**Bench hand plane for final smoothing**

**Who needs it**
- Joiners and serious home woodworkers who want a finished surface straight from the blade, without sanding.
- One hand pushes from behind, the other presses at the front.

**What it must do**
- Leave a clean surface on hardwood, including boards whose grain reverses.
- Take replacement irons of the common pattern: 44.5 mm wide, 2 mm thick, up to 180 mm long, with an 11.1 mm slot and a 25° bevel.
- Let the blade come out for honing and go back without tools.

**Targets**
- Length 210 to 260 mm; width no more than 60 mm.
- Mass 1.3 to 1.7 kg: heavy enough to carry through a knot, light enough for a day's work.
- Opening ahead of the edge adjustable from 0.8 mm or less to 2 mm or more.
- Edge adjustable from fully inside the sole to 0.3 mm proud, by no more than 0.5 mm per turn of the control.
- Edge can be levelled by at least 0.75° each way, by finger.
- Sole flat within 0.05 mm; sides square to it, for trimming board edges.

**Loads and surroundings**
- Push of 150 N on the rear handle, 60 mm above the sole; 100 N down at the front.
- Finger controls survive 0.8 Nm on a turned one and 60 N on a pushed one.
- Dry indoor workshop, fine dust, occasional oil. Humidity changes with the seasons.

**Business**
- 10,000 a year.
- Middle of the market: cost matters, but buyers expect a tool for life.
- We are an iron foundry with a machine shop and a small woodworking shop.
- Our moulding line makes two-part moulds without cores.
- No filing or fitting at assembly.

## Design

### What the cut and the hands ask for

Reversing grain tears ahead of the edge. Two things hold it down: a narrow mouth, and a chipbreaker that bends the shaving just behind the edge. Both must be adjustable, and the blade must not shift while cutting.

The iron fixes the width. A 44.5 mm blade in a 46.5 mm mouth leaves 3.75 mm of sole on each side at 54 mm overall. A length of 235 mm holds a knob, a blade and a full handle in line.

### Where the blade lies, and what moves

| Choice | Taken | Rejected, and why |
|---|---|---|
| Blade | 45°, bevel down, with chipbreaker; 20° clearance under the bevel | Bevel up on a 12° bed: a 180 mm iron reaches 176 mm back, through the rear handle |
| Mouth | The blade's bed (the frog) slides on the body | A sliding toe plate splits the sole; keeping both halves within 0.05 mm at every setting means hand fitting |
| Depth | Wheel and rocking yoke | A 1 mm screw along the bed moves the edge 0.71 mm a turn, over the limit; a finer one still needs a knob where the levelling tab swings |
| Clamp | Cap with thumbscrew | A cam has a fixed throw, so its force changes with iron thickness; a wedge needs a hammer |

### A frog that sits down on two levels

The frog stands on a low seat, 3.5 mm above the sole, and a high one at 15 mm. Two M5 screws hold it. The high seat bears only behind the screws, so tightening pulls the frog on to both levels even if the steps differ slightly. That avoids fitting.

A 6 mm rib in a 6.2 mm groove guides it. Slots give 2 mm of travel, which takes the mouth from 2.5 to 0.5 mm. An M5 screw behind drives it both ways through a clip. The screw leans 10°, because a level hole 8.5 mm above the sole would run the drill into the 8 mm handle pad.

With the frog back, a ramp in the body continues the bed and supports the iron from the heel of its bevel. With it forward, the bed alone supports it, from 8 mm up. The cap presses at 12 mm, so the line of the clamp force always meets the bed.

### Clamping without tools

The cap hooks under a screw 50 mm up the bed. The thumbscrew pushes at 100 mm and the nose at 12 mm. At 0.8 Nm on an M8 thread:

- Tip: 0.8 Nm / (0.13 × 8 mm) ≈ 770 N.
- Nose: 770 × 50/38 ≈ 1.0 kN.
- Cap screw: about 1.8 kN, or 90 MPa on M6.
- Cap beside its screw: 770 × 50 / (34 × 6²/6) ≈ 190 MPa. Grey iron breaks at 200 to 250, so the cap is ductile iron. With oil (friction 0.10) it nears 260, so the grade must be specified: GJS-500-7 yields at 320.

The chipbreaker is 2 mm strip with an arched nose. Its lip is formed 0.7 mm low, so its screw springs it shut, and is undercut 5° so that only the front edge bears. Shavings then find no gap.

### Fine depth from a 1 mm thread

The wheel runs on an M8 × 1 stud. The yoke has a 21.2 mm arm to the wheel and 10.5 mm to the blade, so one turn moves the blade 0.5 mm along the bed and the edge 0.35 mm vertically. The thread is left-handed, so clockwise deepens the cut.

The 0.8 Nm limit gives about 450 N at the fork, taking 1.8 mm as the effective arm of thread and groove friction. The yoke's arm then sees some 570 MPa, or 800 when oiled, hence hardened alloy steel; its temper must yield above that.

Levelling uses a lever with a disc in the iron's slot, 9.5 mm below its pivot. It swings 11° each way before it meets its channel.

### Weight in the body, warmth in the hands

The body holds roughly 85 cm³: 0.6 kg in iron. Aluminium would take 0.4 kg off a 1.5 kg plane, below the minimum. The body's walls are about 25 mm high beside the mouth, where the floor is cut nearly through, and reach 34.5 mm behind it.

The rear handle's grain runs from toe to heel, since the leaning rod draws its thin toe against a nib on the body. The push then bends the grip across the grain: 150 N × 40 mm on a rounded 26 × 35 mm section is about 1.5 MPa, against 4 to 5.

### Pieces, materials and processes

| Pieces | Material | Process and what it asks |
|---|---|---|
| Body, frog | Cast iron | Sand cast, milled; 1.5° draft, 1.5 mm stock, one pull. Body ground on sole and sides |
| Cap | Ductile iron | Sand cast; nose cast thick, cut to a 1 mm edge; chromed |
| Iron | O1 tool steel | Blanked, hardened, ground; round slot ends |
| Chipbreaker, lateral lever | C45 strip | Progressive die; one thickness, wide bends |
| Frog clip | DC01 strip | Progressive die |
| Yoke | 42CrMo4 | Investment cast, hardened, bore honed |
| Depth wheel, thumbscrew, barrel nuts | Brass C360 | Turned from bar |
| Special screws, stud, disc, rivet | C10C | Cold headed, threads rolled; disc and rivet set at assembly |
| Handle rods | C10C | Cut from wire, threaded |
| Tote (rear handle), knob | Rosewood | Tote routed and bored, knob turned; lacquered |

Bought: M5 × 16 frog screws and washers, the M4 × 8 clip screw, and a 3 × 24 slotted spring pin for the yoke. A spring pin suits thin iron lugs, which a solid press fit could split.

### Putting it together

1. Run the adjusting screw into the body. Fit the tote with its rod and nut, then the knob's rod, knob and nut.
2. On the frog, fit the clip and the stud with thread lock. Run on the wheel with the yoke in its groove and drive the pin. Rivet the disc to the lever and the lever to the frog.
3. Lower the frog so that the clip enters the adjusting screw's groove. Set the mouth, tighten, and start the cap screw.
4. Screw iron and chipbreaker together, lay them on the bed, hook on the cap and clamp.

### Check against the brief

| Target | Verdict |
|---|---|
| Length, width | Met: 235 and 54 mm |
| Mass | About 1.5 kg estimated; to be weighed |
| Replacement irons | Width, thickness, slot and bevel match, and a 180 mm length clears the handle; the slot's entry hole must pass a 16 mm screw head, to be tested on bought irons |
| Mouth | Met: 0.5 to 2.5 mm; still 2.2 mm at the wide end with the edge 0.3 mm proud |
| Depth range | Met: with the chipbreaker 0.4 to 3 mm behind the edge, at least 0.2 mm inside and 0.4 mm proud after play |
| Depth per turn | Met: 0.35 mm |
| Levelling | Met: (9.5 mm × sin 11° − 0.2 mm play) / 85 mm, about 1.1° each way against 0.75° |
| Blade out without tools | Met for lifting out and refitting; parting iron and chipbreaker for honing takes a screwdriver. Unless the buyer allows that, their screw needs a finger grip |
| Flatness, squareness | To be tested; they rest on the grinding |
| Handle loads | The tote's grip holds by calculation; its toe at the nib, and the knob, to be tested |
| Control loads | Cap, and yoke within its travel, hold by calculation once grade and temper are specified; lever 60 N × 19 mm / (2 × 4²/6) ≈ 210 MPa, against 340 for normalised C45; frog estimated at 70 MPa; all to be tested |
| Surface on reversing grain | To be tested |
| Moulds without cores, no fitting | Shapes drawn for both; to be tested on first castings |
| Seasons, dust | Handle nuts take up 2 mm; 5 points of moisture shrink the tote about 0.7 mm (69 mm × 1%). Wear in dust to be tested |
| Cost | Not costed; to be worked out for 10,000 a year before release |

Trade-offs I accept:

- The yoke runs as cast at both ends. With pin and thread play, that makes about 1.3 turns of backlash when the wheel reverses.
- Changing the mouth means taking the blade out, since it covers the frog screws.
- The adjusting screw's hole needs a long drill and tap in a bushed jig.

Still open: the deep end of the wheel's travel has no stop of its own. About a turn further the yoke's arm meets the wheel's collar. Either the stud gets a stop, or a sum must show that the yoke survives 0.8 Nm there.

design.py (build123d, millimetres) builds the pieces and their assembly, and ends with product, the parts list, where each made piece names the folder of its shop programs. Its other words: bodies: what moves as one, the first standing still; joins: how the copies of a body hold; joints: a tree, each at 0 in the pose drawn; holds_by: the pair that keeps a setting, or hand, or load; lifted: off the floor for this move; stops: copies that meet at the end of a range; loops: pins that close a linkage; couples: gears, screws, belts and cables; followers: pushed along until they touch; order: each copy with the way it comes from, and how far; show: about six seconds of the product at work; comes_out: pulls right out; along: threaded on before the wire is fixed; pushed: stays until it is moved on; carries: the load of its use; yearly: how many are made in a year; spec: the ratings, loads, sizes and flows of such a product; turn: leaves its place by turning. Part 1 of 2:

FILE: design.py
"""No. 3 smoothing plane. The origin lies under the cutting edge; the toe points to -y."""
from math import acos, atan2, cos, degrees, hypot, radians, sin, tan

from build123d import *


# Bed. Blade parts are sized in x, s (up the bed from the edge) and h (above the iron's face).
BED_ANGLE = 45
ON_BED = Rot(BED_ANGLE, 0, 0)
STOCK, DRAFT = 1.5, 1.5  # on machined faces and on walls of the castings
PITCH = {4: 0.7, 5: 0.8, 6: 1, 8: 1.25}

# Body
HALF, TOE, TOE_CORNER, HEEL_CORNER, HEEL, TAIL = 27, -62.5, -56, 158, 165, 172.5
FLOOR, WALL, FILLET = 4, 3.5, 2
WALL_TOP = [(-64, 5), (-56, 5.5), (-41, 8), (-24, 13.5), (-6, 22), (12, 30.5), (28, 34.5), (46, 30.5), (66, 21), (91, 13), (117, 9), (158, 7), (168, 7)]
CROSS_RIB_Y, CROSS_RIB_TOP, CROSS_RIB_HALF, CROSS_RIB_R = -19, 11, 2.6, 1.8
KNOB_Y, RING_IN, RING_OUT, RING_TOP = -40, 16.5, 20, 7
PAD_FRONT, PAD_HALF, PAD_TOP = 94, 14, 8
MOUTH_FRONT, MOUTH_BACK, MOUTH_HALF, MOUTH_R = -2.5, 3.5, 23.25, 1.5
RAMP_S, RAMP_L, RAMP_R = 5.5, 8, 3  # flush with the bed when the frog is fully back, as it stands
LOW_SEAT, HIGH_SEAT, SEAT_FRONT, SEAT_BACK, SEAT_HALF, SEAT_R = 3.5, 15, 30, 45, 17, 4
LAND_FRONT, FIX_BOSS = 39, 14  # the high seat bears only behind the screws, so that they pull the frog on to both seats
GUIDE_W, GUIDE_TOP, GUIDE_FRONT, GUIDE_KNEE, GUIDE_BACK = 6, 17, 11, 23, 31  # rib that guides the frog
BOSS_D, KNOB_BOSS_TOP, NIB_Y, NIB_D, NIB_TOP = 14, 15, 109, 7, 11.5
ROD_D, ROD_IN, ROD_LEAN, ROD_FOOT, TOTE_BOSS_Y = 6, 8, 26, (0, 155.5, 14), 157

# Frog
FROG_HALF, FROG_BACK, FROG_PLATE, FROG_SHOULDER = 21.75, 48.5, -5.5, 82
FROG_TOE, FROG_STEP, FROG_TOP, HEAD_HALF, HEAD_BACK, SPINE_HALF, FROG_TRAVEL = 7, 26.5, 113, 15.5, -9.5, 14, 2
FROG_NOSE, FROG_HEEL, FROG_THROAT, FROG_CORNER, SPINE_FRONT = 6, 20, 20, 5, 40
STUD_BOSS_LOW, STUD_BOSS_HIGH, STUD_FACE, SPINE_WAIST, SPINE_BACK = 26.5, 38, 17, 69, -11.5
RIB_IN, RIB_FOOT, RIB_BACK = 10, 63, -15  # a rib on each side of the yoke carries the clamp's load past the pockets
GROOVE_W, GROOVE_TOP, GROOVE_END = 6.2, 17.5, 37
FIX_X, FIX_Y, FIX_D, FIX_L, FIX_SLOT, FIX_FLOOR, FIX_POCKET, FIX_BACK = 11.5, 35, 5, 16, 5.5, 21, 12, 43
FEED_LEAN, FEED_Z, FEED_D, FEED_IN, FEED_GAP = 10, 8.5, 5, 7, 6.5  # frog adjusting screw; it leans so that drill and tap pass over the tote's pad
FEED_HEAD, FEED_HEAD_T, FEED_COLLAR, FEED_PLAY = 8, 8.5, 2, 0.15
SOCKET, SOCKET_DEPTH = 4, 2.5  # for an ISO 2936 key: its short leg goes in line under the wound-in wheel, its ball end past wheel and tote at any setting
CLIP_T, CLIP_W, CLIP_RISE, CLIP_END, CLIP_SCREW_D, CLIP_SCREW_L = 2, 12, 10.5, 4.5, 4, 8
POCKET_S, POCKET_W, POCKET_L, POCKET_FLOOR = 67, 19, 22, -6  # for the chipbreaker screw's head
CHANNEL_W, CHANNEL_FLOOR, RELIEF_S, RELIEF_W, RELIEF_L, RELIEF_R, RELIEF_FLOOR = 14, -5.5, 95.5, 17, 13, 4.5, -7  # for the lateral lever
YOKE_SLOT_W, YOKE_SLOT = 6.4, (73, 101)

# Iron (the standard 1 3/4 inch blade with a 7/16 inch slot, so that spare irons fit), chipbreaker and cap
IRON_HALF, IRON_T, IRON_L, BEVEL, SLOT_W, SLOT_TOP = 22.25, 2, 177, 25, 11.1, 163
EYE_S, EYE_D = 36, 17
IRON_OUTLINE = [(IRON_HALF, 0), (IRON_HALF, 147, 30), (16, IRON_L, 12)]
BREAKER_T, BREAKER_TOP, BREAKER_SHOULDER, BREAKER_TOP_HALF, BREAKER_CORNER = 2, 114.5, 87, 15, 8
SETBACK, CREST, ARCH_R, LIP_ANGLE, RISE_ANGLE, RISE_R = 1, 5, 10, 35, 15, 6
UNDERCUT = 5  # degrees under the chipbreaker's lip and the cap's nose, so that only their front edges bear
LIP_SPRING = 0.7  # free, the lip stands so far below the chipbreaker's flat; the screw springs it shut
BREAKER_SCREW_S, BREAKER_SCREW_D, BREAKER_PITCH, BREAKER_HEAD, BREAKER_HEAD_T = 66.5, 8, 0.75, 16, 3.5
OPENING_S, OPENING_L, WINDOW_W, WINDOW_L = 49, 17, 10, 4
CAP_HALF, CAP_NOSE, CAP_SHOULDER, CAP_WAIST, CAP_NECK, CAP_END, CAP_FACE, CAP_UNDER = 22, 12, 47, 85, 11, 109, 14, 8
CAP_ROUND = 1  # on the edges of the waist
NOSE_T, NOSE_BEVEL = 1, 50  # the nose is bevelled to a thin edge, which lies on the chipbreaker's crest
CAP_TOP = [(CAP_END + 1, 12), (58, CAP_FACE), (31, CAP_FACE, 30), (18, 12, 12), (CAP_NOSE - 1, CAP_UNDER)]
CAP_BELOW = [(CAP_NOSE - 1, CREST - STOCK), (17, CREST - STOCK), (30, CAP_UNDER, 15), (58, CAP_UNDER), (CAP_END + 1, 5.5)]
PANEL_S, PANEL_W, PANEL_L, PANEL_DEPTH = 23.5, 40, 11, 0.7
CAP_SCREW_S, CAP_SCREW_D, CAP_SCREW_L, CAP_SCREW_HEAD, CAP_SCREW_HEAD_T = 50, 6, 23, 10.5, 4
CATCH, CATCH_SEAT = 1.1, 7.8  # a cone under the cap screw's head sits in a countersink, so the cap can't creep up with the blade
CAP_BOSS, CAP_BOSS_D = 4.2, 13  # under the cap, for the thumbscrew's thread
KEY_S, KEY_END, KEY_D, KEY_W = 41.5, 53, 12, 6.4
THUMB_S, THUMB_D, THUMB_L, THUMB_HEAD, THUMB_KNURL, THUMB_DOME = 100, 8, 17, 20, 6, 2.5  # the rim has a rolled diamond knurl

# Depth adjuster
WHEEL_D, WHEEL_Y, WHEEL_T, WHEEL_Z = 31, 72, 8, 31.5
BANDS, BAND_GAP, BAND_DEPTH = (WHEEL_T / 3, 2 * WHEEL_T / 3), 0.8, 0.7  # grooves between the three knurled bands
COLLAR_D, NECK_D, NECK_Y, NECK_W, COLLAR_T, DISH_D, DISH_DEPTH = 16, 11, 67.5, 5, 2, 24, 3
STUD_Y, STUD_D, STUD_PITCH, STUD_L, SPIGOT_D, SPIGOT_L = 57.5, 8, 1, 23, 6, 7.5  # left-hand M8 x 1 on a right-hand M6 spigot
ARM_TIP, ARM_FRONT, ARM_BACK, LUG_NECK, LUG_ROOT, GATE_W = 2.4, 3.8, 0.5, 3.2, 6.8, 4.5  # yoke
WHEEL_OUT = 3.2  # travel for a deeper cut
PIVOT_S, PIVOT_H, YOKE_HOLE, LUG_R = 84, -9.5, 3.1, 4.5
PIN_D, PIN_L, PIN_WALL, PIN_CHAMFER, PIN_SLOT = 3, 24, 0.6, 0.6, 0.36  # slotted spring pin ISO 8752, as fitted; the reamed lugs size it for the yoke
YOKE_W, YOKE_HUB, YOKE_TIP, FORK_BALL, FORK_IN, FORK_OUT, FORK_RISE = 6, 8, 3.7, 4.7, 11.4, 17.4, 5  # lug and fork run as cast in window and groove

# Lateral adjuster
LEVER_T, LEVER_HALF, LEVER_TIP, WING_L, WING_DROP, WING_HALF, WING_R = 2, 4, 180, 18, 9, 2, 3
LEVER_S, LEVER_EYE, DISC_S, DISC_D, DISC_T, RIVET_D, SHOULDER_D = 106, 5.5, 96.5, 10.85, 3.2, 3, 4
SHOULDER_L, RIVET_HEAD, RIVET_HEAD_T, SET_D, SET_T = LEVER_T + 0.2, 7, 1, 4.6, 1

# Handles
KNOB_TOP, KNOB_FOOT = 65.5, 15.3
KNOB_STEM, KNOB_RADII = [(KNOB_FOOT, FLOOR), (KNOB_FOOT, 7.5), (17.5, 10), (9, 21), (10, 29), (15.5, 36)], [3.5, 2, 11, 8]
TOTE_HALF, TOTE_ROUND = 13, 10
TOTE_BACK = [(TAIL, -4), (TAIL, 46, 70), (140, 83, 19), (165, 105, 11), (160, 123)]
TOTE_FRONT = [(88, 102), (136.5, 42, 26), (135.5, 19.5, 13), (95, 18, 11), (95, -4)]
TOTE_CROWN = [(85, 75), (135, 101, 200), (177, 115.5)]
NUT_D, NUT_DOME, NUT_SEAT = 11, 1.5, 11.5
NUT_L, NUT_IN, BORE_D, TOTE_NUT, RECESS_D, RECESS_DEPTH, NIB_HOLE, SINK = 17, 7, 7, 70, 16.5, 12, 8, 1.5
NUT_SPARE = 2  # take-up for wood that shrinks
SLOT_CUT, SLOT_DEPTH = 1.2, 2  # screwdriver slots


def on_bed(s, h):
    """y and z of a point of the bed."""
    a = radians(BED_ANGLE)
    return s * cos(a) - h * sin(a), s * sin(a) + h * cos(a)


def bed(h):
    return Plane(ON_BED * Pos(0, 0, h))


# Places worked out from the sizes
LOW_FRONT = MOUTH_FRONT + 0.2
PIVOT = on_bed(PIVOT_S, PIVOT_H)
FEED = Pos(0, SEAT_BACK + (HIGH_SEAT - FEED_Z) * tan(radians(FEED_LEAN)), FEED_Z) * Rot(FEED_LEAN - 90, 0, 0)
CLIP = FEED * Pos(0, 0, FEED_GAP)
CLIP_HOLE = CLIP * Pos(0, -CLIP_RISE, 0)
STUD = Pos(0, STUD_Y, WHEEL_Z) * Rot(-90, 0, 0)
TOTE_ROD = Pos(ROD_FOOT) * Rot(ROD_LEAN, 0, 0)
KNOB_ROD = Pos(0, KNOB_Y, KNOB_BOSS_TOP)
KNOB_NUT = KNOB_TOP + NUT_DOME - NUT_L - 0.5 - KNOB_BOSS_TOP
FIXINGS = [(-FIX_X, FIX_Y), (FIX_X, FIX_Y)]
FIX_IN = FIX_L - 1 - (FIX_FLOOR - FIX_BOSS)
CAP_SCREW_IN = CAP_SCREW_L - CAP_FACE - IRON_T
WHEEL_FRONT = NECK_Y - NECK_W / 2 - COLLAR_T
# Rolled shanks: diameter, pitch, length, length of thread
CAP_SCREW = CAP_SCREW_D, PITCH[CAP_SCREW_D], CAP_SCREW_L, CAP_SCREW_L - CATCH - 1.5
BREAKER_SCREW = BREAKER_SCREW_D, BREAKER_PITCH, IRON_T + BREAKER_T + 1, BREAKER_T + 1.75
FEED_SCREW = FEED_D, PITCH[FEED_D], FEED_IN + FEED_GAP - FEED_COLLAR, FEED_IN + FROG_TRAVEL + 0.8
SPIGOT = SPIGOT_D, PITCH[SPIGOT_D], SPIGOT_L, SPIGOT_L - 1.5


def outline(corners):
    """A face from corners (u, v) or (u, v, radius)."""
    with BuildSketch(mode=Mode.PRIVATE) as sketch:
        Polygon(*[c[:2] for c in corners], align=None)
        for c in corners:
            if len(c) > 2:
                fillet(sketch.vertices().sort_by_distance((*c[:2], 0))[0], c[2])
    face = sketch.sketch_local.face()
    return face if face.normal_at().Z > 0 else -face


def both_sides(half):
    return half + [(-x, *rest) for x, *rest in reversed(half)]


def turned(corners):
    """A solid of revolution about z from corners (r, z) or (r, z, radius)."""
    face = outline(corners)
    with BuildPart(mode=Mode.PRIVATE) as part:
        with BuildSketch(Plane.XZ):
            add(face)
        revolve(axis=Axis.Z)
    return part.part


def tap_depths(d, screw_in):
    """Depths of thread and of drilling for a screw that goes so far in."""
    return screw_in + 1.5 * PITCH[d], screw_in + 3 * PITCH[d] + 0.1


def tapped(d, screw_in):
    """A blind tapped hole, down from z = 0."""
    thread, drill = tap_depths(d, screw_in)
    core = (d - PITCH[d]) / 2
    return turned([(0, 2), (d / 2, 2), (d / 2, -thread), (core, -thread), (core, -drill), (0, -drill - 0.6 * core)])


def boss(d, base, top):
    """A drafted boss, filleted into the face that it stands on."""
    foot = d / 2 + (top - base) * tan(radians(2 * DRAFT))
    return turned([(0, base - 1), (foot + FILLET + 0.5, base - 1), (foot + FILLET + 0.5, base), (foot, base, FILLET), (d / 2, top, 1), (0, top)])


def pad(width, front, back, corner, base, top, taper, filleted=True):
    """A drafted pad, filleted into the face that it stands on."""
    with BuildPart(mode=Mode.PRIVATE) as part:
        with BuildSketch(Plane.XY.offset(base)):
            with Locations((0, (front + back) / 2)):
                RectangleRounded(width, back - front, corner)
        extrude(amount=top - base, taper=taper)
        if filleted:
            with Locations((0, (front + back) / 2, base - 0.5)):
                Box(width + 2 * FILLET + 1, back - front + 2 * FILLET + 1, 1)
            fillet(part.faces().filter_by(Plane.XY).sort_by(Axis.Z)[1].inner_wires()[0].edges(), FILLET)
    return part.part


def screwdriver_slot(top):
    with Locations((0, 0, top)):
        return Box(30, SLOT_CUT, 2 * SLOT_DEPTH, mode=Mode.PRIVATE)


def body_casting():
    lean, wide = tan(radians(DRAFT)), HALF + STOCK + 0.5
    tote_pad = 2 * PAD_HALF + 1, PAD_FRONT, TAIL, TOTE_ROUND + 1, FLOOR, PAD_TOP, 5
    with BuildPart() as blank:
        with BuildSketch(Plane.XY.offset(FLOOR)) as plan:
            with BuildLine():
                ThreePointArc((-wide, TOE_CORNER + 1), (0, TOE), (wide, TOE_CORNER + 1))
                Line((wide, TOE_CORNER + 1), (wide, HEEL_CORNER - 1))
                ThreePointArc((wide, HEEL_CORNER - 1), (0, HEEL), (-wide, HEEL_CORNER - 1))
                Line((-wide, HEEL_CORNER - 1), (-wide, TOE_CORNER + 1))
            make_face()
        extrude(plan.sketch, 35, dir=(0, 0, 1), taper=DRAFT)
        extrude(plan.sketch, -FLOOR - STOCK, taper=DRAFT)
    with BuildPart() as part:
        with BuildSketch(Plane.YZ):
            with BuildLine():
                Spline(*WALL_TOP)
                Polyline(WALL_TOP[-1], (WALL_TOP[-1][0], -5), (WALL_TOP[0][0], -5), WALL_TOP[0])
            make_face()
        extrude(amount=2 * HALF, both=True)
        with BuildSketch(Plane.XZ):  # trough between the walls
            add(outline(both_sides([(HALF - WALL, FLOOR, FILLET), (HALF - WALL + 40 * lean, FLOOR + 40)])))
        extrude(amount=TAIL, both=True, mode=Mode.SUBTRACT)
        with BuildSketch(Plane.YZ):  # cross rib
            with Locations((CROSS_RIB_Y, 0)):
                add(outline(both_sides([(3 * FILLET, FLOOR - 1), (3 * FILLET, FLOOR), (CROSS_RIB_HALF, FLOOR, FILLET), (CROSS_RIB_R, CROSS_RIB_TOP, CROSS_RIB_R)])))
        extrude(amount=HALF - 1, both=True)
        add(pad(2 * MOUTH_HALF - 1, 0, SEAT_FRONT - 1, SEAT_R, FLOOR, LOW_SEAT + STOCK, 15, filleted=False))  # stock for the low seat
        with Locations((0, KNOB_Y)):  # knob ring, and its boss
            add(turned([(RING_IN - 0.3, FLOOR - 1), (RING_OUT + 1.2, FLOOR - 1), (RING_OUT - 0.5, RING_TOP, 1.5), (RING_IN, RING_TOP, 1)]))
            add(boss(BOSS_D, FLOOR, KNOB_BOSS_TOP))
        add(pad(*tote_pad))
        add(blank.part, mode=Mode.INTERSECT)
        add(pad(*tote_pad, filleted=False))  # the pad overhangs the heel
        back = SEAT_BACK + (HIGH_SEAT - FLOOR) * tan(radians(FEED_LEAN))
        add(pad(2 * SEAT_HALF + 3, SEAT_FRONT - 4, back, 5, FLOOR, HIGH_SEAT + STOCK, FEED_LEAN))  # high seat
        with BuildSketch(Plane.YZ):  # guide rib
            Polygon((GUIDE_FRONT, FLOOR), (GUIDE_BACK, FLOOR), (GUIDE_BACK, GUIDE_TOP), (GUIDE_KNEE, GUIDE_TOP), (GUIDE_FRONT, LOW_SEAT + STOCK), align=None)
        rib = extrude(amount=GUIDE_W, both=True, mode=Mode.PRIVATE)
        add(rib & pad(GUIDE_W + 2 * STOCK + 1, GUIDE_FRONT - 2, GUIDE_BACK, 1, FLOOR, GUIDE_TOP + 1, DRAFT, filleted=False))
        with Locations((0, NIB_Y)):  # nib and boss under the tote
            add(boss(NIB_D, PAD_TOP, NIB_TOP))
        with Locations((0, TOTE_BOSS_Y)):
            add(boss(BOSS_D, PAD_TOP, PAD_TOP + RECESS_DEPTH))
        with Locations(TOTE_ROD):
            Cylinder(BOSS_D, 10, align=(Align.CENTER, Align.CENTER, Align.MIN), mode=Mode.SUBTRACT)
    return part.part


def make_body():
    casting = body_casting()
    with BuildPart() as part:
        add(casting)
        Box(2 * HALF, 2 * TAIL + 2, 50, align=(Align.CENTER, Align.CENTER, Align.MIN), mode=Mode.INTERSECT)  # sole and sides
        with BuildSketch(Plane.XY.offset(LOW_SEAT)):  # low seat and flanks of the guide
            with Locations([(side * (MOUTH_HALF + GUIDE_W / 2) / 2, (LOW_FRONT + SEAT_FRONT) / 2) for side in (-1, 1)]):
                RectangleRounded(MOUTH_HALF - GUIDE_W / 2, SEAT_FRONT - LOW_FRONT, SEAT_R)
            with Locations((0, GUIDE_FRONT / 2)):
                Rectangle(MOUTH_HALF, GUIDE_FRONT)
        extrude(amount=GUIDE_TOP, mode=Mode.SUBTRACT)
        with BuildSketch(Plane.XY.offset(HIGH_SEAT)):  # high seat
            with Locations((0, SEAT_BACK - 3)):
                Rectangle(2 * SEAT_HALF + 4, 10)
        with BuildSketch(Plane.XY.offset(FIX_BOSS)):  # relief round the screws
            with Locations((0, LAND_FRONT - 8)):
                Rectangle(2 * SEAT_HALF + 4, 16)
            with Locations((0, GUIDE_FRONT)):
                Rectangle(GUIDE_W, 2 * (GUIDE_BACK - GUIDE_FRONT), mode=Mode.SUBTRACT)
        extrude(amount=5, mode=Mode.SUBTRACT)
        with BuildSketch():  # mouth, and the ramp behind it
            with Locations((0, (MOUTH_FRONT + MOUTH_BACK) / 2)):
                RectangleRounded(2 * MOUTH_HALF, MOUTH_BACK - MOUTH_FRONT, MOUTH_R)
        extrude(amount=LOW_SEAT + STOCK + 0.5, mode=Mode.SUBTRACT)
        with BuildSketch(bed(-IRON_T)):
            with Locations((0, RAMP_S)):
                RectangleRounded(2 * MOUTH_HALF, RAMP_L, RAMP_R)
        extrude(amount=10, mode=Mode.SUBTRACT)
        with Locations([(x, y, FIX_BOSS) for x, y in FIXINGS]):
            add(tapped(FIX_D, FIX_IN), mode=Mode.SUBTRACT)
        with Locations(KNOB_ROD, TOTE_ROD):
            add(tapped(ROD_D, ROD_IN), mode=Mode.SUBTRACT)
        with Locations(FEED):
            add(tapped(FEED_D, FEED_IN + FROG_TRAVEL + FEED_PLAY), mode=Mode.SUBTRACT)
    return part.part


def frog_casting():
    face, under = -IRON_T + STOCK, on_bed(0, FROG_PLATE)
    foot, sole = LOW_SEAT - STOCK, HIGH_SEAT - STOCK
    clip_y = lambda z: CLIP.position.Y - (z - CLIP.position.Z) * tan(radians(FEED_LEAN))
    wedge = [on_bed(0, face), (under[0], foot), (FROG_HEEL, foot), (FROG_STEP + STOCK, sole, FILLET), (FROG_BACK, sole), (FROG_BACK, FROG_BACK - under[0] + under[1], FROG_THROAT),
             on_bed(FROG_SHOULDER + 4, FROG_PLATE), on_bed(FROG_SHOULDER + 10, HEAD_BACK), on_bed(FROG_TOP + 2, HEAD_BACK), on_bed(FROG_TOP + 2, face)]
    with BuildPart() as ribs:
        with BuildSketch(Plane.YZ):
            add(outline([on_bed(RIB_FOOT, FROG_PLATE), on_bed(RIB_FOOT, RIB_BACK), (*on_bed(PIVOT_S + LUG_R, RIB_BACK), FROG_THROAT), on_bed(LEVER_S, HEAD_BACK + 1), on_bed(LEVER_S, FROG_PLATE)]))
        extrude(amount=HALF, both=True)
        with BuildSketch(Plane(ON_BED * Rot(90, 0, 0))):
            with Locations((0, SPINE_BACK)):
                RectangleRounded(2 * RIB_IN, 10, FILLET, align=(Align.CENTER, Align.MAX))
        extrude(amount=-FROG_TOP, mode=Mode.SUBTRACT)
    with BuildPart() as spine:  # carries clip, stud and yoke
        with BuildSketch(Plane.YZ):
            add(outline([(SPINE_FRONT, sole), (clip_y(sole), sole), (clip_y(STUD_BOSS_LOW - 0.5), STUD_BOSS_LOW - 0.5, 1), (STUD_Y + STOCK, STUD_BOSS_LOW), (STUD_Y + STOCK, STUD_BOSS_HIGH),
                         (*on_bed(SPINE_WAIST, SPINE_BACK), FILLET), on_bed(PIVOT_S, SPINE_BACK), on_bed(PIVOT_S, face - 1), on_bed(CAP_SCREW_S, face - 1)]))
            with Locations(PIVOT):
                Circle(LUG_R)
        extrude(amount=HALF, both=True)
        add(ribs.part)
        with BuildSketch(bed(face)):
            Rectangle(2 * SPINE_HALF + 0.5, 2 * FROG_TOP)
        extrude(amount=-30, taper=DRAFT, mode=Mode.INTERSECT)
    with BuildPart() as part:
        with BuildSketch(Plane.YZ):
            add(outline(wedge))
        extrude(amount=HALF, both=True)
        with BuildSketch(bed(face)):
            add(outline(both_sides([(FROG_HALF, FROG_NOSE), (FROG_HALF, FROG_SHOULDER, FROG_CORNER), (HEAD_HALF, FROG_SHOULDER + 11, FROG_CORNER), (HEAD_HALF, FROG_TOP, FROG_CORNER)])))
        extrude(amount=-30, taper=DRAFT, mode=Mode.INTERSECT)
        add(spine.part)
    return part.part

def make_frog():
    casting = frog_casting()
    with BuildPart() as part:
        add(casting)
        split(bisect_by=bed(-IRON_T), keep=Keep.BOTTOM)
        with BuildSketch(Plane.YZ):  # toe and feet
            add(outline([(0, 0), (60, 0), (60, HIGH_SEAT), (FROG_STEP, HIGH_SEAT, FILLET), (FROG_STEP, LOW_SEAT), (FROG_TOE, LOW_SEAT), (FROG_TOE, 10), (0, 10)]))
        extrude(amount=HALF, both=True, mode=Mode.SUBTRACT)
        with BuildSketch(Plane(STUD)):  # spot face for the stud and the wheel's collar
            Circle(STUD_FACE / 2)
        extrude(amount=2 * STOCK, mode=Mode.SUBTRACT)
        with BuildSketch():  # groove for the guide
            SlotOverall(2 * GROOVE_END, GROOVE_W, rotation=90)
        extrude(amount=GROOVE_TOP, mode=Mode.SUBTRACT)
        with BuildSketch(Plane.XY.offset(FIX_FLOOR)):  # pockets and slots for the frog screws
            with Locations([(x, 0) for x, y in FIXINGS]):
                SlotOverall(2 * FIX_BACK, FIX_POCKET, rotation=90)
        extrude(amount=25, mode=Mode.SUBTRACT)
        with BuildSketch(Plane.XY.offset(HIGH_SEAT)):
            with Locations([(x, y + FROG_TRAVEL / 2) for x, y in FIXINGS]):
                SlotOverall(FIX_D + FROG_TRAVEL, FIX_SLOT, rotation=90)
        extrude(amount=FIX_FLOOR - HIGH_SEAT, mode=Mode.SUBTRACT)
        with BuildSketch(bed(POCKET_FLOOR)):  # pockets in the bed
            with Locations((0, POCKET_S)):
                SlotOverall(POCKET_L, POCKET_W, rotation=90)
        with BuildSketch(bed(RELIEF_FLOOR)):
            with Locations((0, RELIEF_S)):
                RectangleRounded(RELIEF_W, RELIEF_L, RELIEF_R)
        with BuildSketch(bed(CHANNEL_FLOOR)):
            with Locations((0, DISC_S + 10)):
                Rectangle(CHANNEL_W, 20)
        extrude(amount=5, mode=Mode.SUBTRACT)
        with BuildSketch(bed(0)):
            with Locations((0, sum(YOKE_SLOT) / 2)):
                SlotOverall(YOKE_SLOT[1] - YOKE_SLOT[0], YOKE_SLOT_W, rotation=90)
            with Locations((0, LEVER_S)):
                Circle(RIVET_D / 2 + 0.05)
        extrude(amount=PIVOT_H - LUG_R - 0.5, mode=Mode.SUBTRACT)
        with BuildSketch(Plane.YZ):
            with Locations(PIVOT):
                Circle(PIN_D / 2)
        extrude(amount=SPINE_HALF + 1, both=True, mode=Mode.SUBTRACT)
        for place, d, screw_in in ((ON_BED * Pos(0, CAP_SCREW_S, -IRON_T), CAP_SCREW_D, CAP_SCREW_IN), (STUD, SPIGOT_D, SPIGOT_L), (CLIP_HOLE, CLIP_SCREW_D, CLIP_SCREW_L - CLIP_T)):
            with Locations(place):
                add(tapped(d, screw_in), mode=Mode.SUBTRACT)
    return part.part


def iron_holes():
    with BuildSketch(mode=Mode.PRIVATE) as holes:
        with Locations((0, (EYE_S + SLOT_TOP) / 2)):
            SlotOverall(SLOT_TOP - EYE_S, SLOT_W, rotation=90)
        with Locations((0, EYE_S)):
            Circle(EYE_D / 2)
        fillet(holes.vertices().filter_by_position(Axis.Y, EYE_S + 5, EYE_S + EYE_D), 3)
    return holes.sketch_local.face()


def make_iron():
    with BuildPart() as part:
        with BuildSketch():
            add(outline(both_sides(IRON_OUTLINE)))
            add(iron_holes(), mode=Mode.SUBTRACT)
        extrude(amount=-IRON_T)
        split(bisect_by=Plane.XY.rotated((-BEVEL, 0, 0)))
    return part.part


def arch():
    """s of the chipbreaker's crest, and of the corner where its rise leaves the flat."""
    outer, lip, rise = ARCH_R + BREAKER_T, radians(LIP_ANGLE), radians(RISE_ANGLE)
    crest = SETBACK + (outer + (CREST - outer) * cos(lip)) / sin(lip)
    return crest, crest + (outer + (CREST - outer - BREAKER_T) * cos(rise)) / sin(rise)


def make_chipbreaker():
    crest, foot = arch()
    lip, rise, relief = radians(LIP_ANGLE), radians(RISE_ANGLE), radians(UNDERCUT)
    apex = (BREAKER_T + foot * tan(rise) + SETBACK * tan(lip)) / (tan(lip) + tan(rise))
    high = (apex - SETBACK) * tan(lip)
    mitre, turn = BREAKER_T / cos((lip + rise) / 2), (lip - rise) / 2
    land = BREAKER_T / sin(lip - relief)
    with BuildPart() as part:
        with BuildSketch(Plane.YZ):
            add(outline([(SETBACK, 0), (apex, high, ARCH_R + BREAKER_T), (foot, BREAKER_T, RISE_R), (BREAKER_TOP, BREAKER_T), (BREAKER_TOP, 0), (foot - BREAKER_T * tan(rise / 2), 0, RISE_R + BREAKER_T),
                         (apex + mitre * sin(turn), high - mitre * cos(turn), ARCH_R), (SETBACK + land * cos(relief), land * sin(relief))]))
        extrude(amount=IRON_HALF, both=True)
        with BuildSketch():
            add(outline(both_sides([(IRON_HALF, 0), (IRON_HALF, BREAKER_SHOULDER, 20), (BREAKER_TOP_HALF, BREAKER_TOP, BREAKER_CORNER)])))
            with Locations((0, OPENING_S)):
                SlotOverall(OPENING_L, KEY_D, rotation=90, mode=Mode.SUBTRACT)
            with Locations((0, BREAKER_SCREW_S)):
                Circle(BREAKER_SCREW_D / 2, mode=Mode.SUBTRACT)
            with Locations((0, PIVOT_S)):  # window for the yoke
                RectangleRounded(WINDOW_W, WINDOW_L, 0.5, mode=Mode.SUBTRACT)
        extrude(amount=CREST + 1, mode=Mode.INTERSECT)
    return part.part


def cap_casting():
    with BuildPart() as blank:
        with BuildSketch(Plane.XY.offset(CAP_UNDER)) as plan:
            with BuildLine():
                Polyline((0, CAP_NOSE - 0.5), (CAP_HALF, CAP_NOSE - 0.5), (CAP_HALF, CAP_SHOULDER))
                TangentArc((CAP_NECK, CAP_WAIST), (CAP_HALF, CAP_SHOULDER), tangent=(0, -1))
                FilletPolyline((CAP_NECK, CAP_WAIST), (CAP_NECK, CAP_END), (0, CAP_END), radius=2)
                mirror(about=Plane.YZ)
            make_face()
        for way in (1, -1):
            extrude(plan.sketch, 7, dir=(0, 0, way), taper=DRAFT)
    with BuildPart() as panel:  # sunk name panel
        with BuildSketch(Plane.YZ):
            add(outline([*[(s, h - PANEL_DEPTH, *r) for s, h, *r in CAP_TOP], (CAP_NOSE - 1, 20), (CAP_END + 1, 20)]))
        extrude(amount=HALF, both=True)
        with BuildSketch(Plane.XY.offset(CAP_UNDER)):
            with Locations((0, PANEL_S)):
                RectangleRounded(PANEL_W, PANEL_L, 2)
        extrude(amount=7, taper=-3, mode=Mode.INTERSECT)
    with BuildPart() as part:
        with BuildSketch(Plane.YZ):
            add(outline(CAP_TOP + CAP_BELOW))
        extrude(amount=HALF, both=True)
        add(blank.part, mode=Mode.INTERSECT)
        top = [f for f in part.faces() if f.normal_at().Z > 0.5]
        fillet([e for f in top for e in f.edges() if abs(e.center().X) > 1 and e.center().Y > CAP_SHOULDER], CAP_ROUND)
        add(panel.part, mode=Mode.SUBTRACT)
        with Locations((0, THUMB_S)):
            add(turned([(0, CAP_BOSS), (CAP_BOSS_D / 2, CAP_BOSS, 1), (CAP_BOSS_D / 2 + FILLET, CAP_UNDER), (0, CAP_UNDER)]))
    return part.part


def make_cap():
    casting = cap_casting()
    with BuildPart() as part:
        add(casting)
        with BuildSketch(Plane.YZ):  # undercut, edge and bevel of the nose
            under, over = Vector(20, 0).rotate(Axis.Z, UNDERCUT), Vector(20, 0).rotate(Axis.Z, NOSE_BEVEL)
            with Locations((CAP_NOSE, CREST)):
                add(outline([(0, 0), (0, NOSE_T), (over.X, over.Y + NOSE_T), (-5, over.Y), (-5, -5), (under.X, -5), (under.X, under.Y)]))
        extrude(amount=HALF, both=True, mode=Mode.SUBTRACT)
        with BuildSketch():
            with Locations((0, KEY_S)):
                Circle(KEY_D / 2)
            with Locations((0, (KEY_S + KEY_END) / 2)):
                SlotOverall(KEY_END - KEY_S, KEY_W, rotation=90)
            with Locations((0, THUMB_S)):
                Circle(THUMB_D / 2)
        extrude(amount=CAP_FACE + 1, mode=Mode.SUBTRACT)
        with Locations((0, CAP_SCREW_S, CAP_FACE)):
            add(turned([(0, -CATCH_SEAT / 2), (CATCH_SEAT / 2 + 1, 1), (0, 1)]), mode=Mode.SUBTRACT)
    return part.part


def make_yoke():  # about its pin
    fork_y, fork_z = NECK_Y - PIVOT[0], WHEEL_Z - PIVOT[1]
    tip = BREAKER_T / 2 - PIVOT_H
    lean = degrees(atan2(fork_y, -fork_z))
    arm = hypot(fork_y, fork_z)
    with BuildPart() as part:
        with BuildSketch(Plane.YZ):
            Circle(YOKE_HUB / 2)
            Rectangle(YOKE_HUB / 2, GATE_W, align=(Align.MIN, Align.CENTER))  # pad for the gate
            add(outline([(ARM_BACK, 0), (-ARM_FRONT, 0), *both_sides([(-ARM_TIP / 2, 7 - arm), (-ARM_TIP / 2, -arm)])]), rotation=lean)
            add(outline(both_sides([(LUG_ROOT / 2, 0), (LUG_NECK / 2, tip - 2.5), (LUG_NECK / 2, tip)])), rotation=BED_ANGLE)
            with Locations((fork_y, fork_z)):
                Circle(FORK_BALL / 2)
            with Locations(on_bed(0, tip)):
                Circle(YOKE_TIP / 2)
            Circle(YOKE_HOLE / 2, mode=Mode.SUBTRACT)
        extrude(amount=FORK_OUT / 2, both=True)
        with BuildSketch(Plane.XZ):
            Rectangle(YOKE_W, 2 * arm)
            with Locations((0, fork_z)):
                SlotOverall(FORK_OUT + 2 * FORK_RISE, FORK_OUT, rotation=90)
                SlotOverall(FORK_IN + 2 * FORK_RISE, FORK_IN, rotation=90, mode=Mode.SUBTRACT)
        extrude(amount=arm, both=True, mode=Mode.INTERSECT)
    return part.part


def wheel_profile():  # z runs back from the collar's face
    neck, disc, r = COLLAR_T + NECK_W, WHEEL_Y - WHEEL_FRONT, WHEEL_D / 2
    back = disc + WHEEL_T
    grooves = [(r - deep, disc + z + side * BAND_GAP / 2) for z in BANDS for deep, side in ((0, -1), (BAND_DEPTH, -1), (BAND_DEPTH, 1), (0, 1))]
    return [(STUD_D / 2, 0), (COLLAR_D / 2 - 0.2, 0), (COLLAR_D / 2, 0.2), (COLLAR_D / 2, COLLAR_T), (NECK_D / 2, COLLAR_T), (NECK_D / 2, neck), (COLLAR_D / 2, neck), (COLLAR_D / 2, disc), (r - 0.4, disc), (r, disc + 0.4), *grooves,
            (r, back - 0.4), (r - 0.4, back), (DISH_D / 2, back), (DISH_D / 2, back - DISH_DEPTH), (STUD_D / 2, back - DISH_DEPTH)]


def make_depth_wheel():
    return turned(wheel_profile())


def thumbscrew_profile():
    r, top = THUMB_HEAD / 2, THUMB_L + THUMB_KNURL
    return [(0, 0), (2, 0), (THUMB_D / 2, 2), (THUMB_D / 2, THUMB_L, 0.6), (r - 0.5, THUMB_L), (r, THUMB_L + 0.5), (r, top + 1, 1.5), (4, top + THUMB_DOME, 15), (0, top + THUMB_DOME)]


def make_thumbscrew():
    return turned(thumbscrew_profile())


def blank_r(d, pitch):
    """Radius of the blank on which a thread is rolled."""
    return (d - 0.65 * pitch) / 2


def screw_profile(d, pitch, length, thread, head, rolled=True):
    """A shank that hangs from z = 0, threaded from its tip, under the corners of a head."""
    neck = blank_r(d, pitch)
    r = d / 2 if rolled else neck
    return [(0, -length), (r, -length), *[(r, thread - length)] * rolled, (neck, thread - length), (neck, 0), *head]


def slotted(corners):
    screw = turned(corners)
    with BuildPart() as part:
        add(screw)
        add(screwdriver_slot(corners[-1][1]), mode=Mode.SUBTRACT)
    return part.part


def cheese_head(d, high):
    return [(d / 2, 0, 0.3), (d / 2, high, 1), (0, high)]


def cap_screw_profile(rolled=True):
    *shank, (neck, _) = screw_profile(*CAP_SCREW, [], rolled)
    return [*shank, (neck, -CATCH), (neck + CATCH, 0), *cheese_head(CAP_SCREW_HEAD, CAP_SCREW_HEAD_T)]


def make_cap_screw():
    return slotted(cap_screw_profile())


def make_chipbreaker_screw():
    return slotted(screw_profile(*BREAKER_SCREW, cheese_head(BREAKER_HEAD, BREAKER_HEAD_T)))


def make_depth_stud():
    return slotted(screw_profile(*SPIGOT, [(STUD_D / 2, 0), (STUD_D / 2, STUD_L), (0, STUD_L)]))


def make_frog_adjusting_screw():
    r, groove = FEED_HEAD / 2, (FEED_COLLAR - FEED_PLAY, FEED_COLLAR + CLIP_T + FEED_PLAY)
    screw = turned(screw_profile(*FEED_SCREW, [(r, 0, 0.3), (r, groove[0]), (FEED_D / 2, groove[0]), (FEED_D / 2, groove[1]), (r, groove[1]), (r, FEED_HEAD_T, 0.5), (0, FEED_HEAD_T)]))
    with BuildPart() as part:
        add(screw)
        with BuildSketch(Plane.XY.offset(FEED_HEAD_T)):
            RegularPolygon(SOCKET / 2, 6, major_radius=False)
        extrude(amount=-SOCKET_DEPTH, mode=Mode.SUBTRACT)
    return part.part


def clip_outline():
    return both_sides([(CLIP_W / 2, -CLIP_RISE - CLIP_END, 3), (CLIP_W / 2, 3.5, 1)])


def make_frog_clip():
    with BuildPart() as part:
        with BuildSketch():
            add(outline(clip_outline()))
            with Locations((0, -CLIP_RISE)):
                Circle(CLIP_SCREW_D / 2 + 0.15, mode=Mode.SUBTRACT)
            with Locations((0, 4)):
                SlotCenterToCenter(9, FEED_D + 0.4, rotation=90, mode=Mode.SUBTRACT)
        extrude(amount=CLIP_T)
    return part.part


def lever_outline():
    """Half the lever's back, from its pivot."""
    tip = LEVER_TIP - LEVER_S
    return [(LEVER_EYE, DISC_S - LEVER_S - LEVER_EYE, LEVER_EYE - 0.5), (LEVER_EYE, 10), (LEVER_HALF, 20), (LEVER_HALF, tip - WING_L - 6), (WING_HALF, tip - WING_L - 1), (WING_HALF, tip)]


def make_lateral_lever():  # thumb tab folded, not twisted
    tip, out = LEVER_TIP - LEVER_S, WING_HALF + WING_R + LEVER_T
    with BuildPart() as wings:
        with BuildSketch(Plane.XZ.offset(-tip)):
            add(outline(both_sides([(out, LEVER_T, WING_R + LEVER_T), (out, -WING_DROP), (out - LEVER_T, -WING_DROP), (out - LEVER_T, 0, WING_R)])))
        extrude(amount=WING_L)
        with BuildSketch(Plane.YZ):
            add(outline([(tip, LEVER_T), (tip - WING_L, LEVER_T), (tip - WING_L, -WING_DROP, 5), (tip, -WING_DROP, 5)]))
        extrude(amount=out, both=True, mode=Mode.INTERSECT)
    with BuildPart() as part:
        with BuildSketch():
            add(outline(both_sides(lever_outline())))
            Circle(SHOULDER_D / 2 + 0.1, mode=Mode.SUBTRACT)
            with Locations((0, DISC_S - LEVER_S)):
                Circle(RIVET_D / 2 + 0.05, mode=Mode.SUBTRACT)
        extrude(amount=LEVER_T)
        add(wings.part)
    return part.part


def set_tail(grip):
    return [(0, -grip - SET_T), (SET_D / 2, -grip - SET_T, 0.6), (SET_D / 2, -grip), (RIVET_D / 2, -grip), (RIVET_D / 2, 0)]


def disc_head():
    return [(DISC_D / 2, 0, 0.3), (DISC_D / 2, DISC_T, 0.4), (0, DISC_T)]


def rivet_head():
    return [(SHOULDER_D / 2, 0), (SHOULDER_D / 2, SHOULDER_L), (RIVET_HEAD / 2, SHOULDER_L), (RIVET_HEAD / 2, SHOULDER_L + RIVET_HEAD_T, 0.4), (0, SHOULDER_L + RIVET_HEAD_T)]


def make_lateral_disc():
    return turned(set_tail(LEVER_T) + disc_head())


def make_lever_rivet():
    return turned(set_tail(CHANNEL_FLOOR - HEAD_BACK) + rivet_head())


def sunk_hole(d, depth):
    return turned([(0, 0), (d / 2 + SINK, 0), (d / 2, SINK), (d / 2, depth), (0, depth)])


def make_tote():  # the grain runs from toe to heel
    with BuildPart() as part:
        with BuildSketch(Plane.YZ):
            add(outline(TOTE_BACK + TOTE_FRONT))
        extrude(amount=TOTE_HALF, both=True)
        fillet([e for side in (0, -1) for e in part.faces().sort_by(Axis.X)[side].edges().sort_by(Axis.Z)[1:-1]], TOTE_ROUND)
        with BuildSketch(Plane.YZ):
            add(outline([*TOTE_CROWN, (TAIL + 5, 80), (TAIL + 5, PAD_TOP), (TOTE_CROWN[0][0], PAD_TOP)]))
        extrude(amount=HALF, both=True, mode=Mode.INTERSECT)
        with Locations(TOTE_ROD * Pos(0, 0, TOTE_NUT + 30)):
            CounterBoreHole(BORE_D / 2, NUT_SEAT / 2, 30, depth=TOTE_NUT + 30)
        with Locations((0, TOTE_BOSS_Y, PAD_TOP)):
            add(sunk_hole(RECESS_D, RECESS_DEPTH), mode=Mode.SUBTRACT)
        with Locations((0, NIB_Y, PAD_TOP)):
            add(sunk_hole(NIB_HOLE, NIB_TOP - PAD_TOP + 1), mode=Mode.SUBTRACT)
    return part.part


def knob_profile():
    """The knob's outside, from the foot up."""
    with BuildLine(mode=Mode.PRIVATE) as line:
        FilletPolyline(*KNOB_STEM, radius=KNOB_RADII)
        TangentArc(KNOB_STEM[-1], (NUT_SEAT / 2, KNOB_TOP), tangent=Vector(KNOB_STEM[-1]) - Vector(KNOB_STEM[-2]))
    return line.line


def make_knob():
    seat, recess = KNOB_BOSS_TOP + KNOB_NUT, KNOB_BOSS_TOP + 1
    profile = knob_profile()
    with BuildPart() as part:
        with BuildSketch(Plane.XZ):
            with BuildLine():
                add(profile)
                Polyline((NUT_SEAT / 2, KNOB_TOP), (NUT_SEAT / 2, seat), (BORE_D / 2, seat), (BORE_D / 2, recess), (RECESS_D / 2, recess), (RECESS_D / 2, FLOOR + SINK), (RECESS_D / 2 + SINK, FLOOR), (KNOB_FOOT, FLOOR))
            make_face()
        revolve(axis=Axis.Z)
    return part.part


def make_barrel_nut():
    r = NUT_D / 2
    with BuildPart() as part:
        with BuildSketch(Plane.XZ):
            with BuildLine():
                Polyline((0, NUT_L), (0, 0), (r - 0.3, 0), (r, 0.3), (r, NUT_L - NUT_DOME))
                TangentArc((0, NUT_L), (r, NUT_L - NUT_DOME), tangent=(1, 0))
            make_face()
        revolve(axis=Axis.Z)
        with Locations(Rot(180, 0, 0)):
            add(tapped(ROD_D, NUT_IN + NUT_SPARE), mode=Mode.SUBTRACT)
        add(screwdriver_slot(NUT_L), mode=Mode.SUBTRACT)
    return part.part


def rod(between):
    return turned([(0, -ROD_IN), (ROD_D / 2, -ROD_IN), (ROD_D / 2, between + NUT_IN), (0, between + NUT_IN)])


def make_tote_rod():
    return rod(TOTE_NUT)


def make_knob_rod():
    return rod(KNOB_NUT)

def pan_screw(d, length, head_d, head_t):
    return turned([(0, -length), (d / 2, -length), (d / 2, 0), (head_d / 2, 0), (head_d / 2, head_t, head_t / 2), (0, head_t)])


def make_spring_pin():
    with BuildPart() as pin:
        with Locations((0, 0, -PIN_L / 2)):
            Cylinder(PIN_D / 2, PIN_L)
            chamfer(pin.edges().filter_by(GeomType.CIRCLE), PIN_CHAMFER, 0.5 * PIN_WALL)
            Cylinder(PIN_D / 2 - PIN_WALL, PIN_L, mode=Mode.SUBTRACT)
        with Locations((0, -PIN_D / 2, -PIN_L / 2)):
            Box(PIN_SLOT, PIN_D, PIN_L, mode=Mode.SUBTRACT)
    return pin.part


if __name__ == "__main__":
    nut, frog_screw = make_barrel_nut(), pan_screw(FIX_D, FIX_L, 9.5, 3.7)
    washer = turned([(2.65, 0), (5, 0), (5, 1), (2.65, 1)])
    assembly = Compound(children=[
        Location() * make_body(),  # Body-1
        Location() * make_frog(),  # Frog-1
        *[Pos(x, y, FIX_FLOOR) * washer for x, y in FIXINGS],  # Frog washer
        *[Pos(x, y, FIX_FLOOR + 1) * frog_screw for x, y in FIXINGS],  # Frog screw
        CLIP * Pos(0, 0, -FEED_COLLAR) * make_frog_adjusting_screw(),  # Frog adjusting screw-1
        CLIP * make_frog_clip(),  # Frog clip-1
        CLIP_HOLE * Pos(0, 0, CLIP_T) * pan_screw(CLIP_SCREW_D, CLIP_SCREW_L, 8, 3.1),  # Clip screw-1
        STUD * make_depth_stud(),  # Depth stud-1
        STUD * Pos(0, 0, WHEEL_FRONT - STUD_Y) * make_depth_wheel(),  # Depth wheel-1
        Pos(0, *PIVOT) * make_yoke(),  # Yoke-1
        ON_BED * Pos(PIN_L / 2, PIVOT_S, PIVOT_H) * Rot(0, 90, 180) * make_spring_pin(),  # Yoke pin-1
        ON_BED * Pos(0, LEVER_S, CHANNEL_FLOOR) * make_lateral_lever(),  # Lateral lever-1
        ON_BED * Pos(0, DISC_S, CHANNEL_FLOOR + LEVER_T) * make_lateral_disc(),  # Lateral disc-1
        ON_BED * Pos(0, LEVER_S, CHANNEL_FLOOR) * make_lever_rivet(),  # Lever rivet-1
        ON_BED * make_iron(),  # Iron-1
        ON_BED * make_chipbreaker(),  # Chipbreaker-1
        ON_BED * Pos(0, BREAKER_SCREW_S, -IRON_T) * Rot(180, 0, 0) * make_chipbreaker_screw(),  # Chipbreaker screw-1
        ON_BED * make_cap(),  # Cap-1
        ON_BED * Pos(0, CAP_SCREW_S, CAP_FACE) * make_cap_screw(),  # Cap screw-1
        ON_BED * Pos(0, THUMB_S, BREAKER_T) * make_thumbscrew(),  # Thumbscrew-1
        Location() * make_tote(),  # Tote-1
        TOTE_ROD * make_tote_rod(),  # Tote rod-1
        TOTE_ROD * Pos(0, 0, TOTE_NUT) * nut,  # Barrel nut-1
        Pos(0, KNOB_Y) * make_knob(),  # Knob-1
        KNOB_ROD * make_knob_rod(),  # Knob rod-1
        KNOB_ROD * Pos(0, 0, KNOB_NUT) * Rot(0, 0, 40) * nut,  # Barrel nut-2
    ])


def made(name, material, finish, *threads, **more):
    return {name: {"folder": name.lower().replace(" ", "_"), "material": material, "finish": finish, **({"threads": list(threads)} if threads else {}), **more}}


def thread(male, d, z0, z1, place=Location(), pitch=None):
    return {"male": male, "d": d, "pitch": pitch or PITCH[d], "from": list((place * Pos(0, 0, z0)).position), "to": list((place * Pos(0, 0, z1)).position)}


def rod_threads(between):
    return thread(True, ROD_D, -ROD_IN, 0), thread(True, ROD_D, between - NUT_SPARE - 3, between + NUT_IN)


def at(s, h):
    return [0, *on_bed(s, h)]


def way(place):
    return list(place.z_axis.direction)


def put(copy, direction, travel):
    return {"put": copy if isinstance(copy, list) else [copy], "from": direction, "travel": travel}


HEADED = "cold-heading steel C10C"
UP, BACK, ALONG_BED, OFF_BED, UNDER_BED = [0, 0, 1], [0, 1, 0], at(1, 0), at(0, 1), at(0, -1)
WHEEL_IN = WHEEL_FRONT - STUD_Y
LEVER_SWING = degrees(acos(LEVER_EYE / hypot(CHANNEL_W / 2, FROG_TOP - LEVER_S)) - atan2(FROG_TOP - LEVER_S, CHANNEL_W / 2))
YOKE_RATIO = degrees(STUD_PITCH / (PIVOT[1] - WHEEL_Z)) / 360
FEED_TURN = 360 * (FROG_TRAVEL * cos(radians(FEED_LEAN)) + FEED_PLAY) / PITCH[FEED_D]
product = {
    "name": "Smoothing plane No. 3",
    "yearly": 10000,
    "pieces": {
        # Sole and sides are bare ground iron; the black enamel covers every cast face, hollow or not
        **made("Body", "cast iron", "steel", thread(False, ROD_D, 0, -ROD_IN - 1.5, KNOB_ROD), thread(False, ROD_D, 0, -ROD_IN - 1.5, TOTE_ROD), thread(False, FEED_D, 0, -FEED_IN - 3.3, FEED), inside="black paint"),
        **made("Frog", "cast iron", "dark grey paint", thread(False, CAP_SCREW_D, 0, -CAP_SCREW_IN - 1.5, ON_BED * Pos(0, CAP_SCREW_S, -IRON_T)), thread(False, SPIGOT_D, 0, -SPIGOT_L - 1.5, STUD)),
        **made("Iron", "tool steel O1", "steel"),
        **made("Chipbreaker", "steel C45", "steel", thread(False, BREAKER_SCREW_D, 0, BREAKER_T, Pos(0, BREAKER_SCREW_S), BREAKER_PITCH)),
        **made("Cap", "ductile iron", "chrome", thread(False, THUMB_D, CAP_BOSS, 12.3, Pos(0, THUMB_S))),
        **made("Yoke", "alloy steel 42CrMo4", "blackened steel"),
        **made("Lateral lever", "steel C45", "chrome"),
        **made("Lateral disc", HEADED, "zinc steel", set=True),
        **made("Lever rivet", HEADED, "zinc steel", set=True),
        **made("Frog clip", "steel DC01", "zinc steel"),
        **made("Frog adjusting screw", HEADED, "zinc steel", thread(True, FEED_D, -FEED_SCREW[2], FEED_SCREW[3] - FEED_SCREW[2])),
        **made("Chipbreaker screw", HEADED, "blackened steel", thread(True, BREAKER_SCREW_D, -BREAKER_SCREW[2], BREAKER_SCREW[3] - BREAKER_SCREW[2], pitch=BREAKER_PITCH)),
        **made("Cap screw", HEADED, "chrome", thread(True, CAP_SCREW_D, -CAP_SCREW_L, -CATCH - 1.5)),
        # The M8 x 1 of stud and wheel is left-handed, which only the joint can say
        **made("Depth stud", HEADED, "blackened steel", thread(True, SPIGOT_D, -SPIGOT_L, -1.5), thread(True, STUD_D, 0, STUD_L, pitch=STUD_PITCH)),
        **made("Depth wheel", "brass C360", "brass", thread(False, STUD_D, 0, WHEEL_Y + WHEEL_T - DISH_DEPTH - WHEEL_FRONT, pitch=STUD_PITCH)),
        **made("Thumbscrew", "brass C360", "brass", thread(True, THUMB_D, 2, THUMB_L - 2)),
        **made("Barrel nut", "brass C360", "brass", thread(False, ROD_D, 0, NUT_IN + NUT_SPARE + 1.5)),
        **made("Tote rod", HEADED, "zinc steel", *rod_threads(TOTE_NUT)),
        **made("Knob rod", HEADED, "zinc steel", *rod_threads(KNOB_NUT)),
        **made("Tote", "rosewood", "rosewood"),
        **made("Knob", "rosewood", "rosewood"),
        "Frog screw": {"bought": "ISO7045 M5x16"},
        "Frog washer": {"bought": "ISO7089 M5"},
        "Clip screw": {"bought": "ISO7045 M4x8"},
        "Yoke pin": {"bought": "slotted spring pin ISO 8752 3 x 24, heavy duty, 6.32 kN", "material": "spring steel", "finish": "oiled spring steel", "grams": 0.8},
    },
    "bodies": {
        "body": [],
        # The cap is clamped, not fixed: it lifts off once the thumbscrew is slack, and its screw is set for height by turning
        "frog": ["Frog-1", "Frog clip-1", "Clip screw-1", "Depth stud-1", "Yoke pin-1", "Lever rivet-1", "Cap screw-1", "Cap-1"],
        "adjusting screw": ["Frog adjusting screw-1"],
        "wheel": ["Depth wheel-1"],
        "yoke": ["Yoke-1"],
        "lever": ["Lateral lever-1", "Lateral disc-1"],
        # With their screw slack, the iron slides on the chipbreaker to set the lip 0.4 to 3 behind the edge
        "blade": ["Iron-1", "Chipbreaker-1", "Chipbreaker screw-1"],
        "thumbscrew": ["Thumbscrew-1"],
    },
    "joins": [
        ["Yoke pin-1", "Frog-1", "press"],
        ["Lever rivet-1", "Frog-1", "stake"],
        ["Lateral disc-1", "Lateral lever-1", "stake"],
        ["Depth stud-1", "Frog-1", "glue"],  # thread lock, so that the wheel can't unscrew it
    ],
    "joints": [
        # The frog is moved only with its two screws slackened; they are drawn tight
        {"name": "mouth", "type": "screw", "on": "body", "moves": "adjusting screw", "at": list(FEED.position), "axis": way(FEED), "pitch": PITCH[FEED_D], "range": [-FEED_TURN, 0]},
        {"name": "frog", "type": "slide", "on": "body", "moves": "frog", "at": [0, FIX_Y, HIGH_SEAT], "axis": BACK, "range": [-FROG_TRAVEL, 0], "holds_by": ["Frog washer-1", "Frog-1"]},
        # Depth is set with the plane lifted. The deep end has no stop: about a turn further the yoke's arm meets the collar
        {"name": "depth", "type": "screw", "on": "frog", "moves": "wheel", "at": list(STUD.position), "axis": BACK, "pitch": -STUD_PITCH, "range": [-360 * WHEEL_OUT / STUD_PITCH, 360 * WHEEL_IN / STUD_PITCH], "lifted": True},
        {"name": "yoke", "type": "hinge", "on": "frog", "moves": "yoke", "at": [0, *PIVOT], "axis": [1, 0, 0], "range": [-15, 9]},
        # The clamp's friction holds the blade, and the blade holds the lever by its disc
        {"name": "lateral", "type": "hinge", "on": "frog", "moves": "lever", "at": at(LEVER_S, CHANNEL_FLOOR), "axis": OFF_BED, "range": [-LEVER_SWING, LEVER_SWING], "holds_by": ["Thumbscrew-1", "Chipbreaker-1"]},
        # The blade has no pivot: it swings about where the cap's nose presses it
        {"name": "blade", "type": "turn-slide", "on": "frog", "moves": "blade", "at": at(arch()[0], 0), "axis": ALONG_BED, "about": OFF_BED, "range": {"slide": [-1.6, 2.75], "turn": [-1.2, 1.2]}, "holds_by": ["Thumbscrew-1", "Chipbreaker-1"]},
        {"name": "clamp", "type": "screw", "on": "frog", "moves": "thumbscrew", "at": at(THUMB_S, CAP_FACE), "axis": OFF_BED, "pitch": PITCH[THUMB_D], "range": [0, 9 * 360], "comes_out": True},
    ],
    "followers": [{"joint": "frog", "between": ["Frog clip-1", "Frog adjusting screw-1"], "pushed": True}],
    "couples": [
        {"follows": "yoke", "drive": "depth", "ratio": -YOKE_RATIO, "between": ["Yoke-1", "Depth wheel-1"]},
        {"follows": "blade.slide", "drive": "yoke", "ratio": -radians(BREAKER_T / 2 - PIVOT_H), "between": ["Chipbreaker-1", "Yoke-1"]},
    ],
    "loops": [{"between": ["blade", "lever"], "type": "slot", "at": at(DISC_S, -IRON_T / 2), "axis": OFF_BED, "along": ALONG_BED}],
    "stops": [
        {"joint": "depth", "at": 360 * WHEEL_IN / STUD_PITCH, "between": ["Depth wheel-1", "Frog-1"]},
        {"joint": "clamp", "at": 0, "between": ["Thumbscrew-1", "Chipbreaker-1"]},
        *[{"joint": "lateral", "at": side * LEVER_SWING, "between": ["Lateral lever-1", "Frog-1"]} for side in (-1, 1)],
        *[{"joint": "frog", "at": end, "between": ["Frog-1", "Frog screw-1"]} for end in (-FROG_TRAVEL, 0)],
    ],
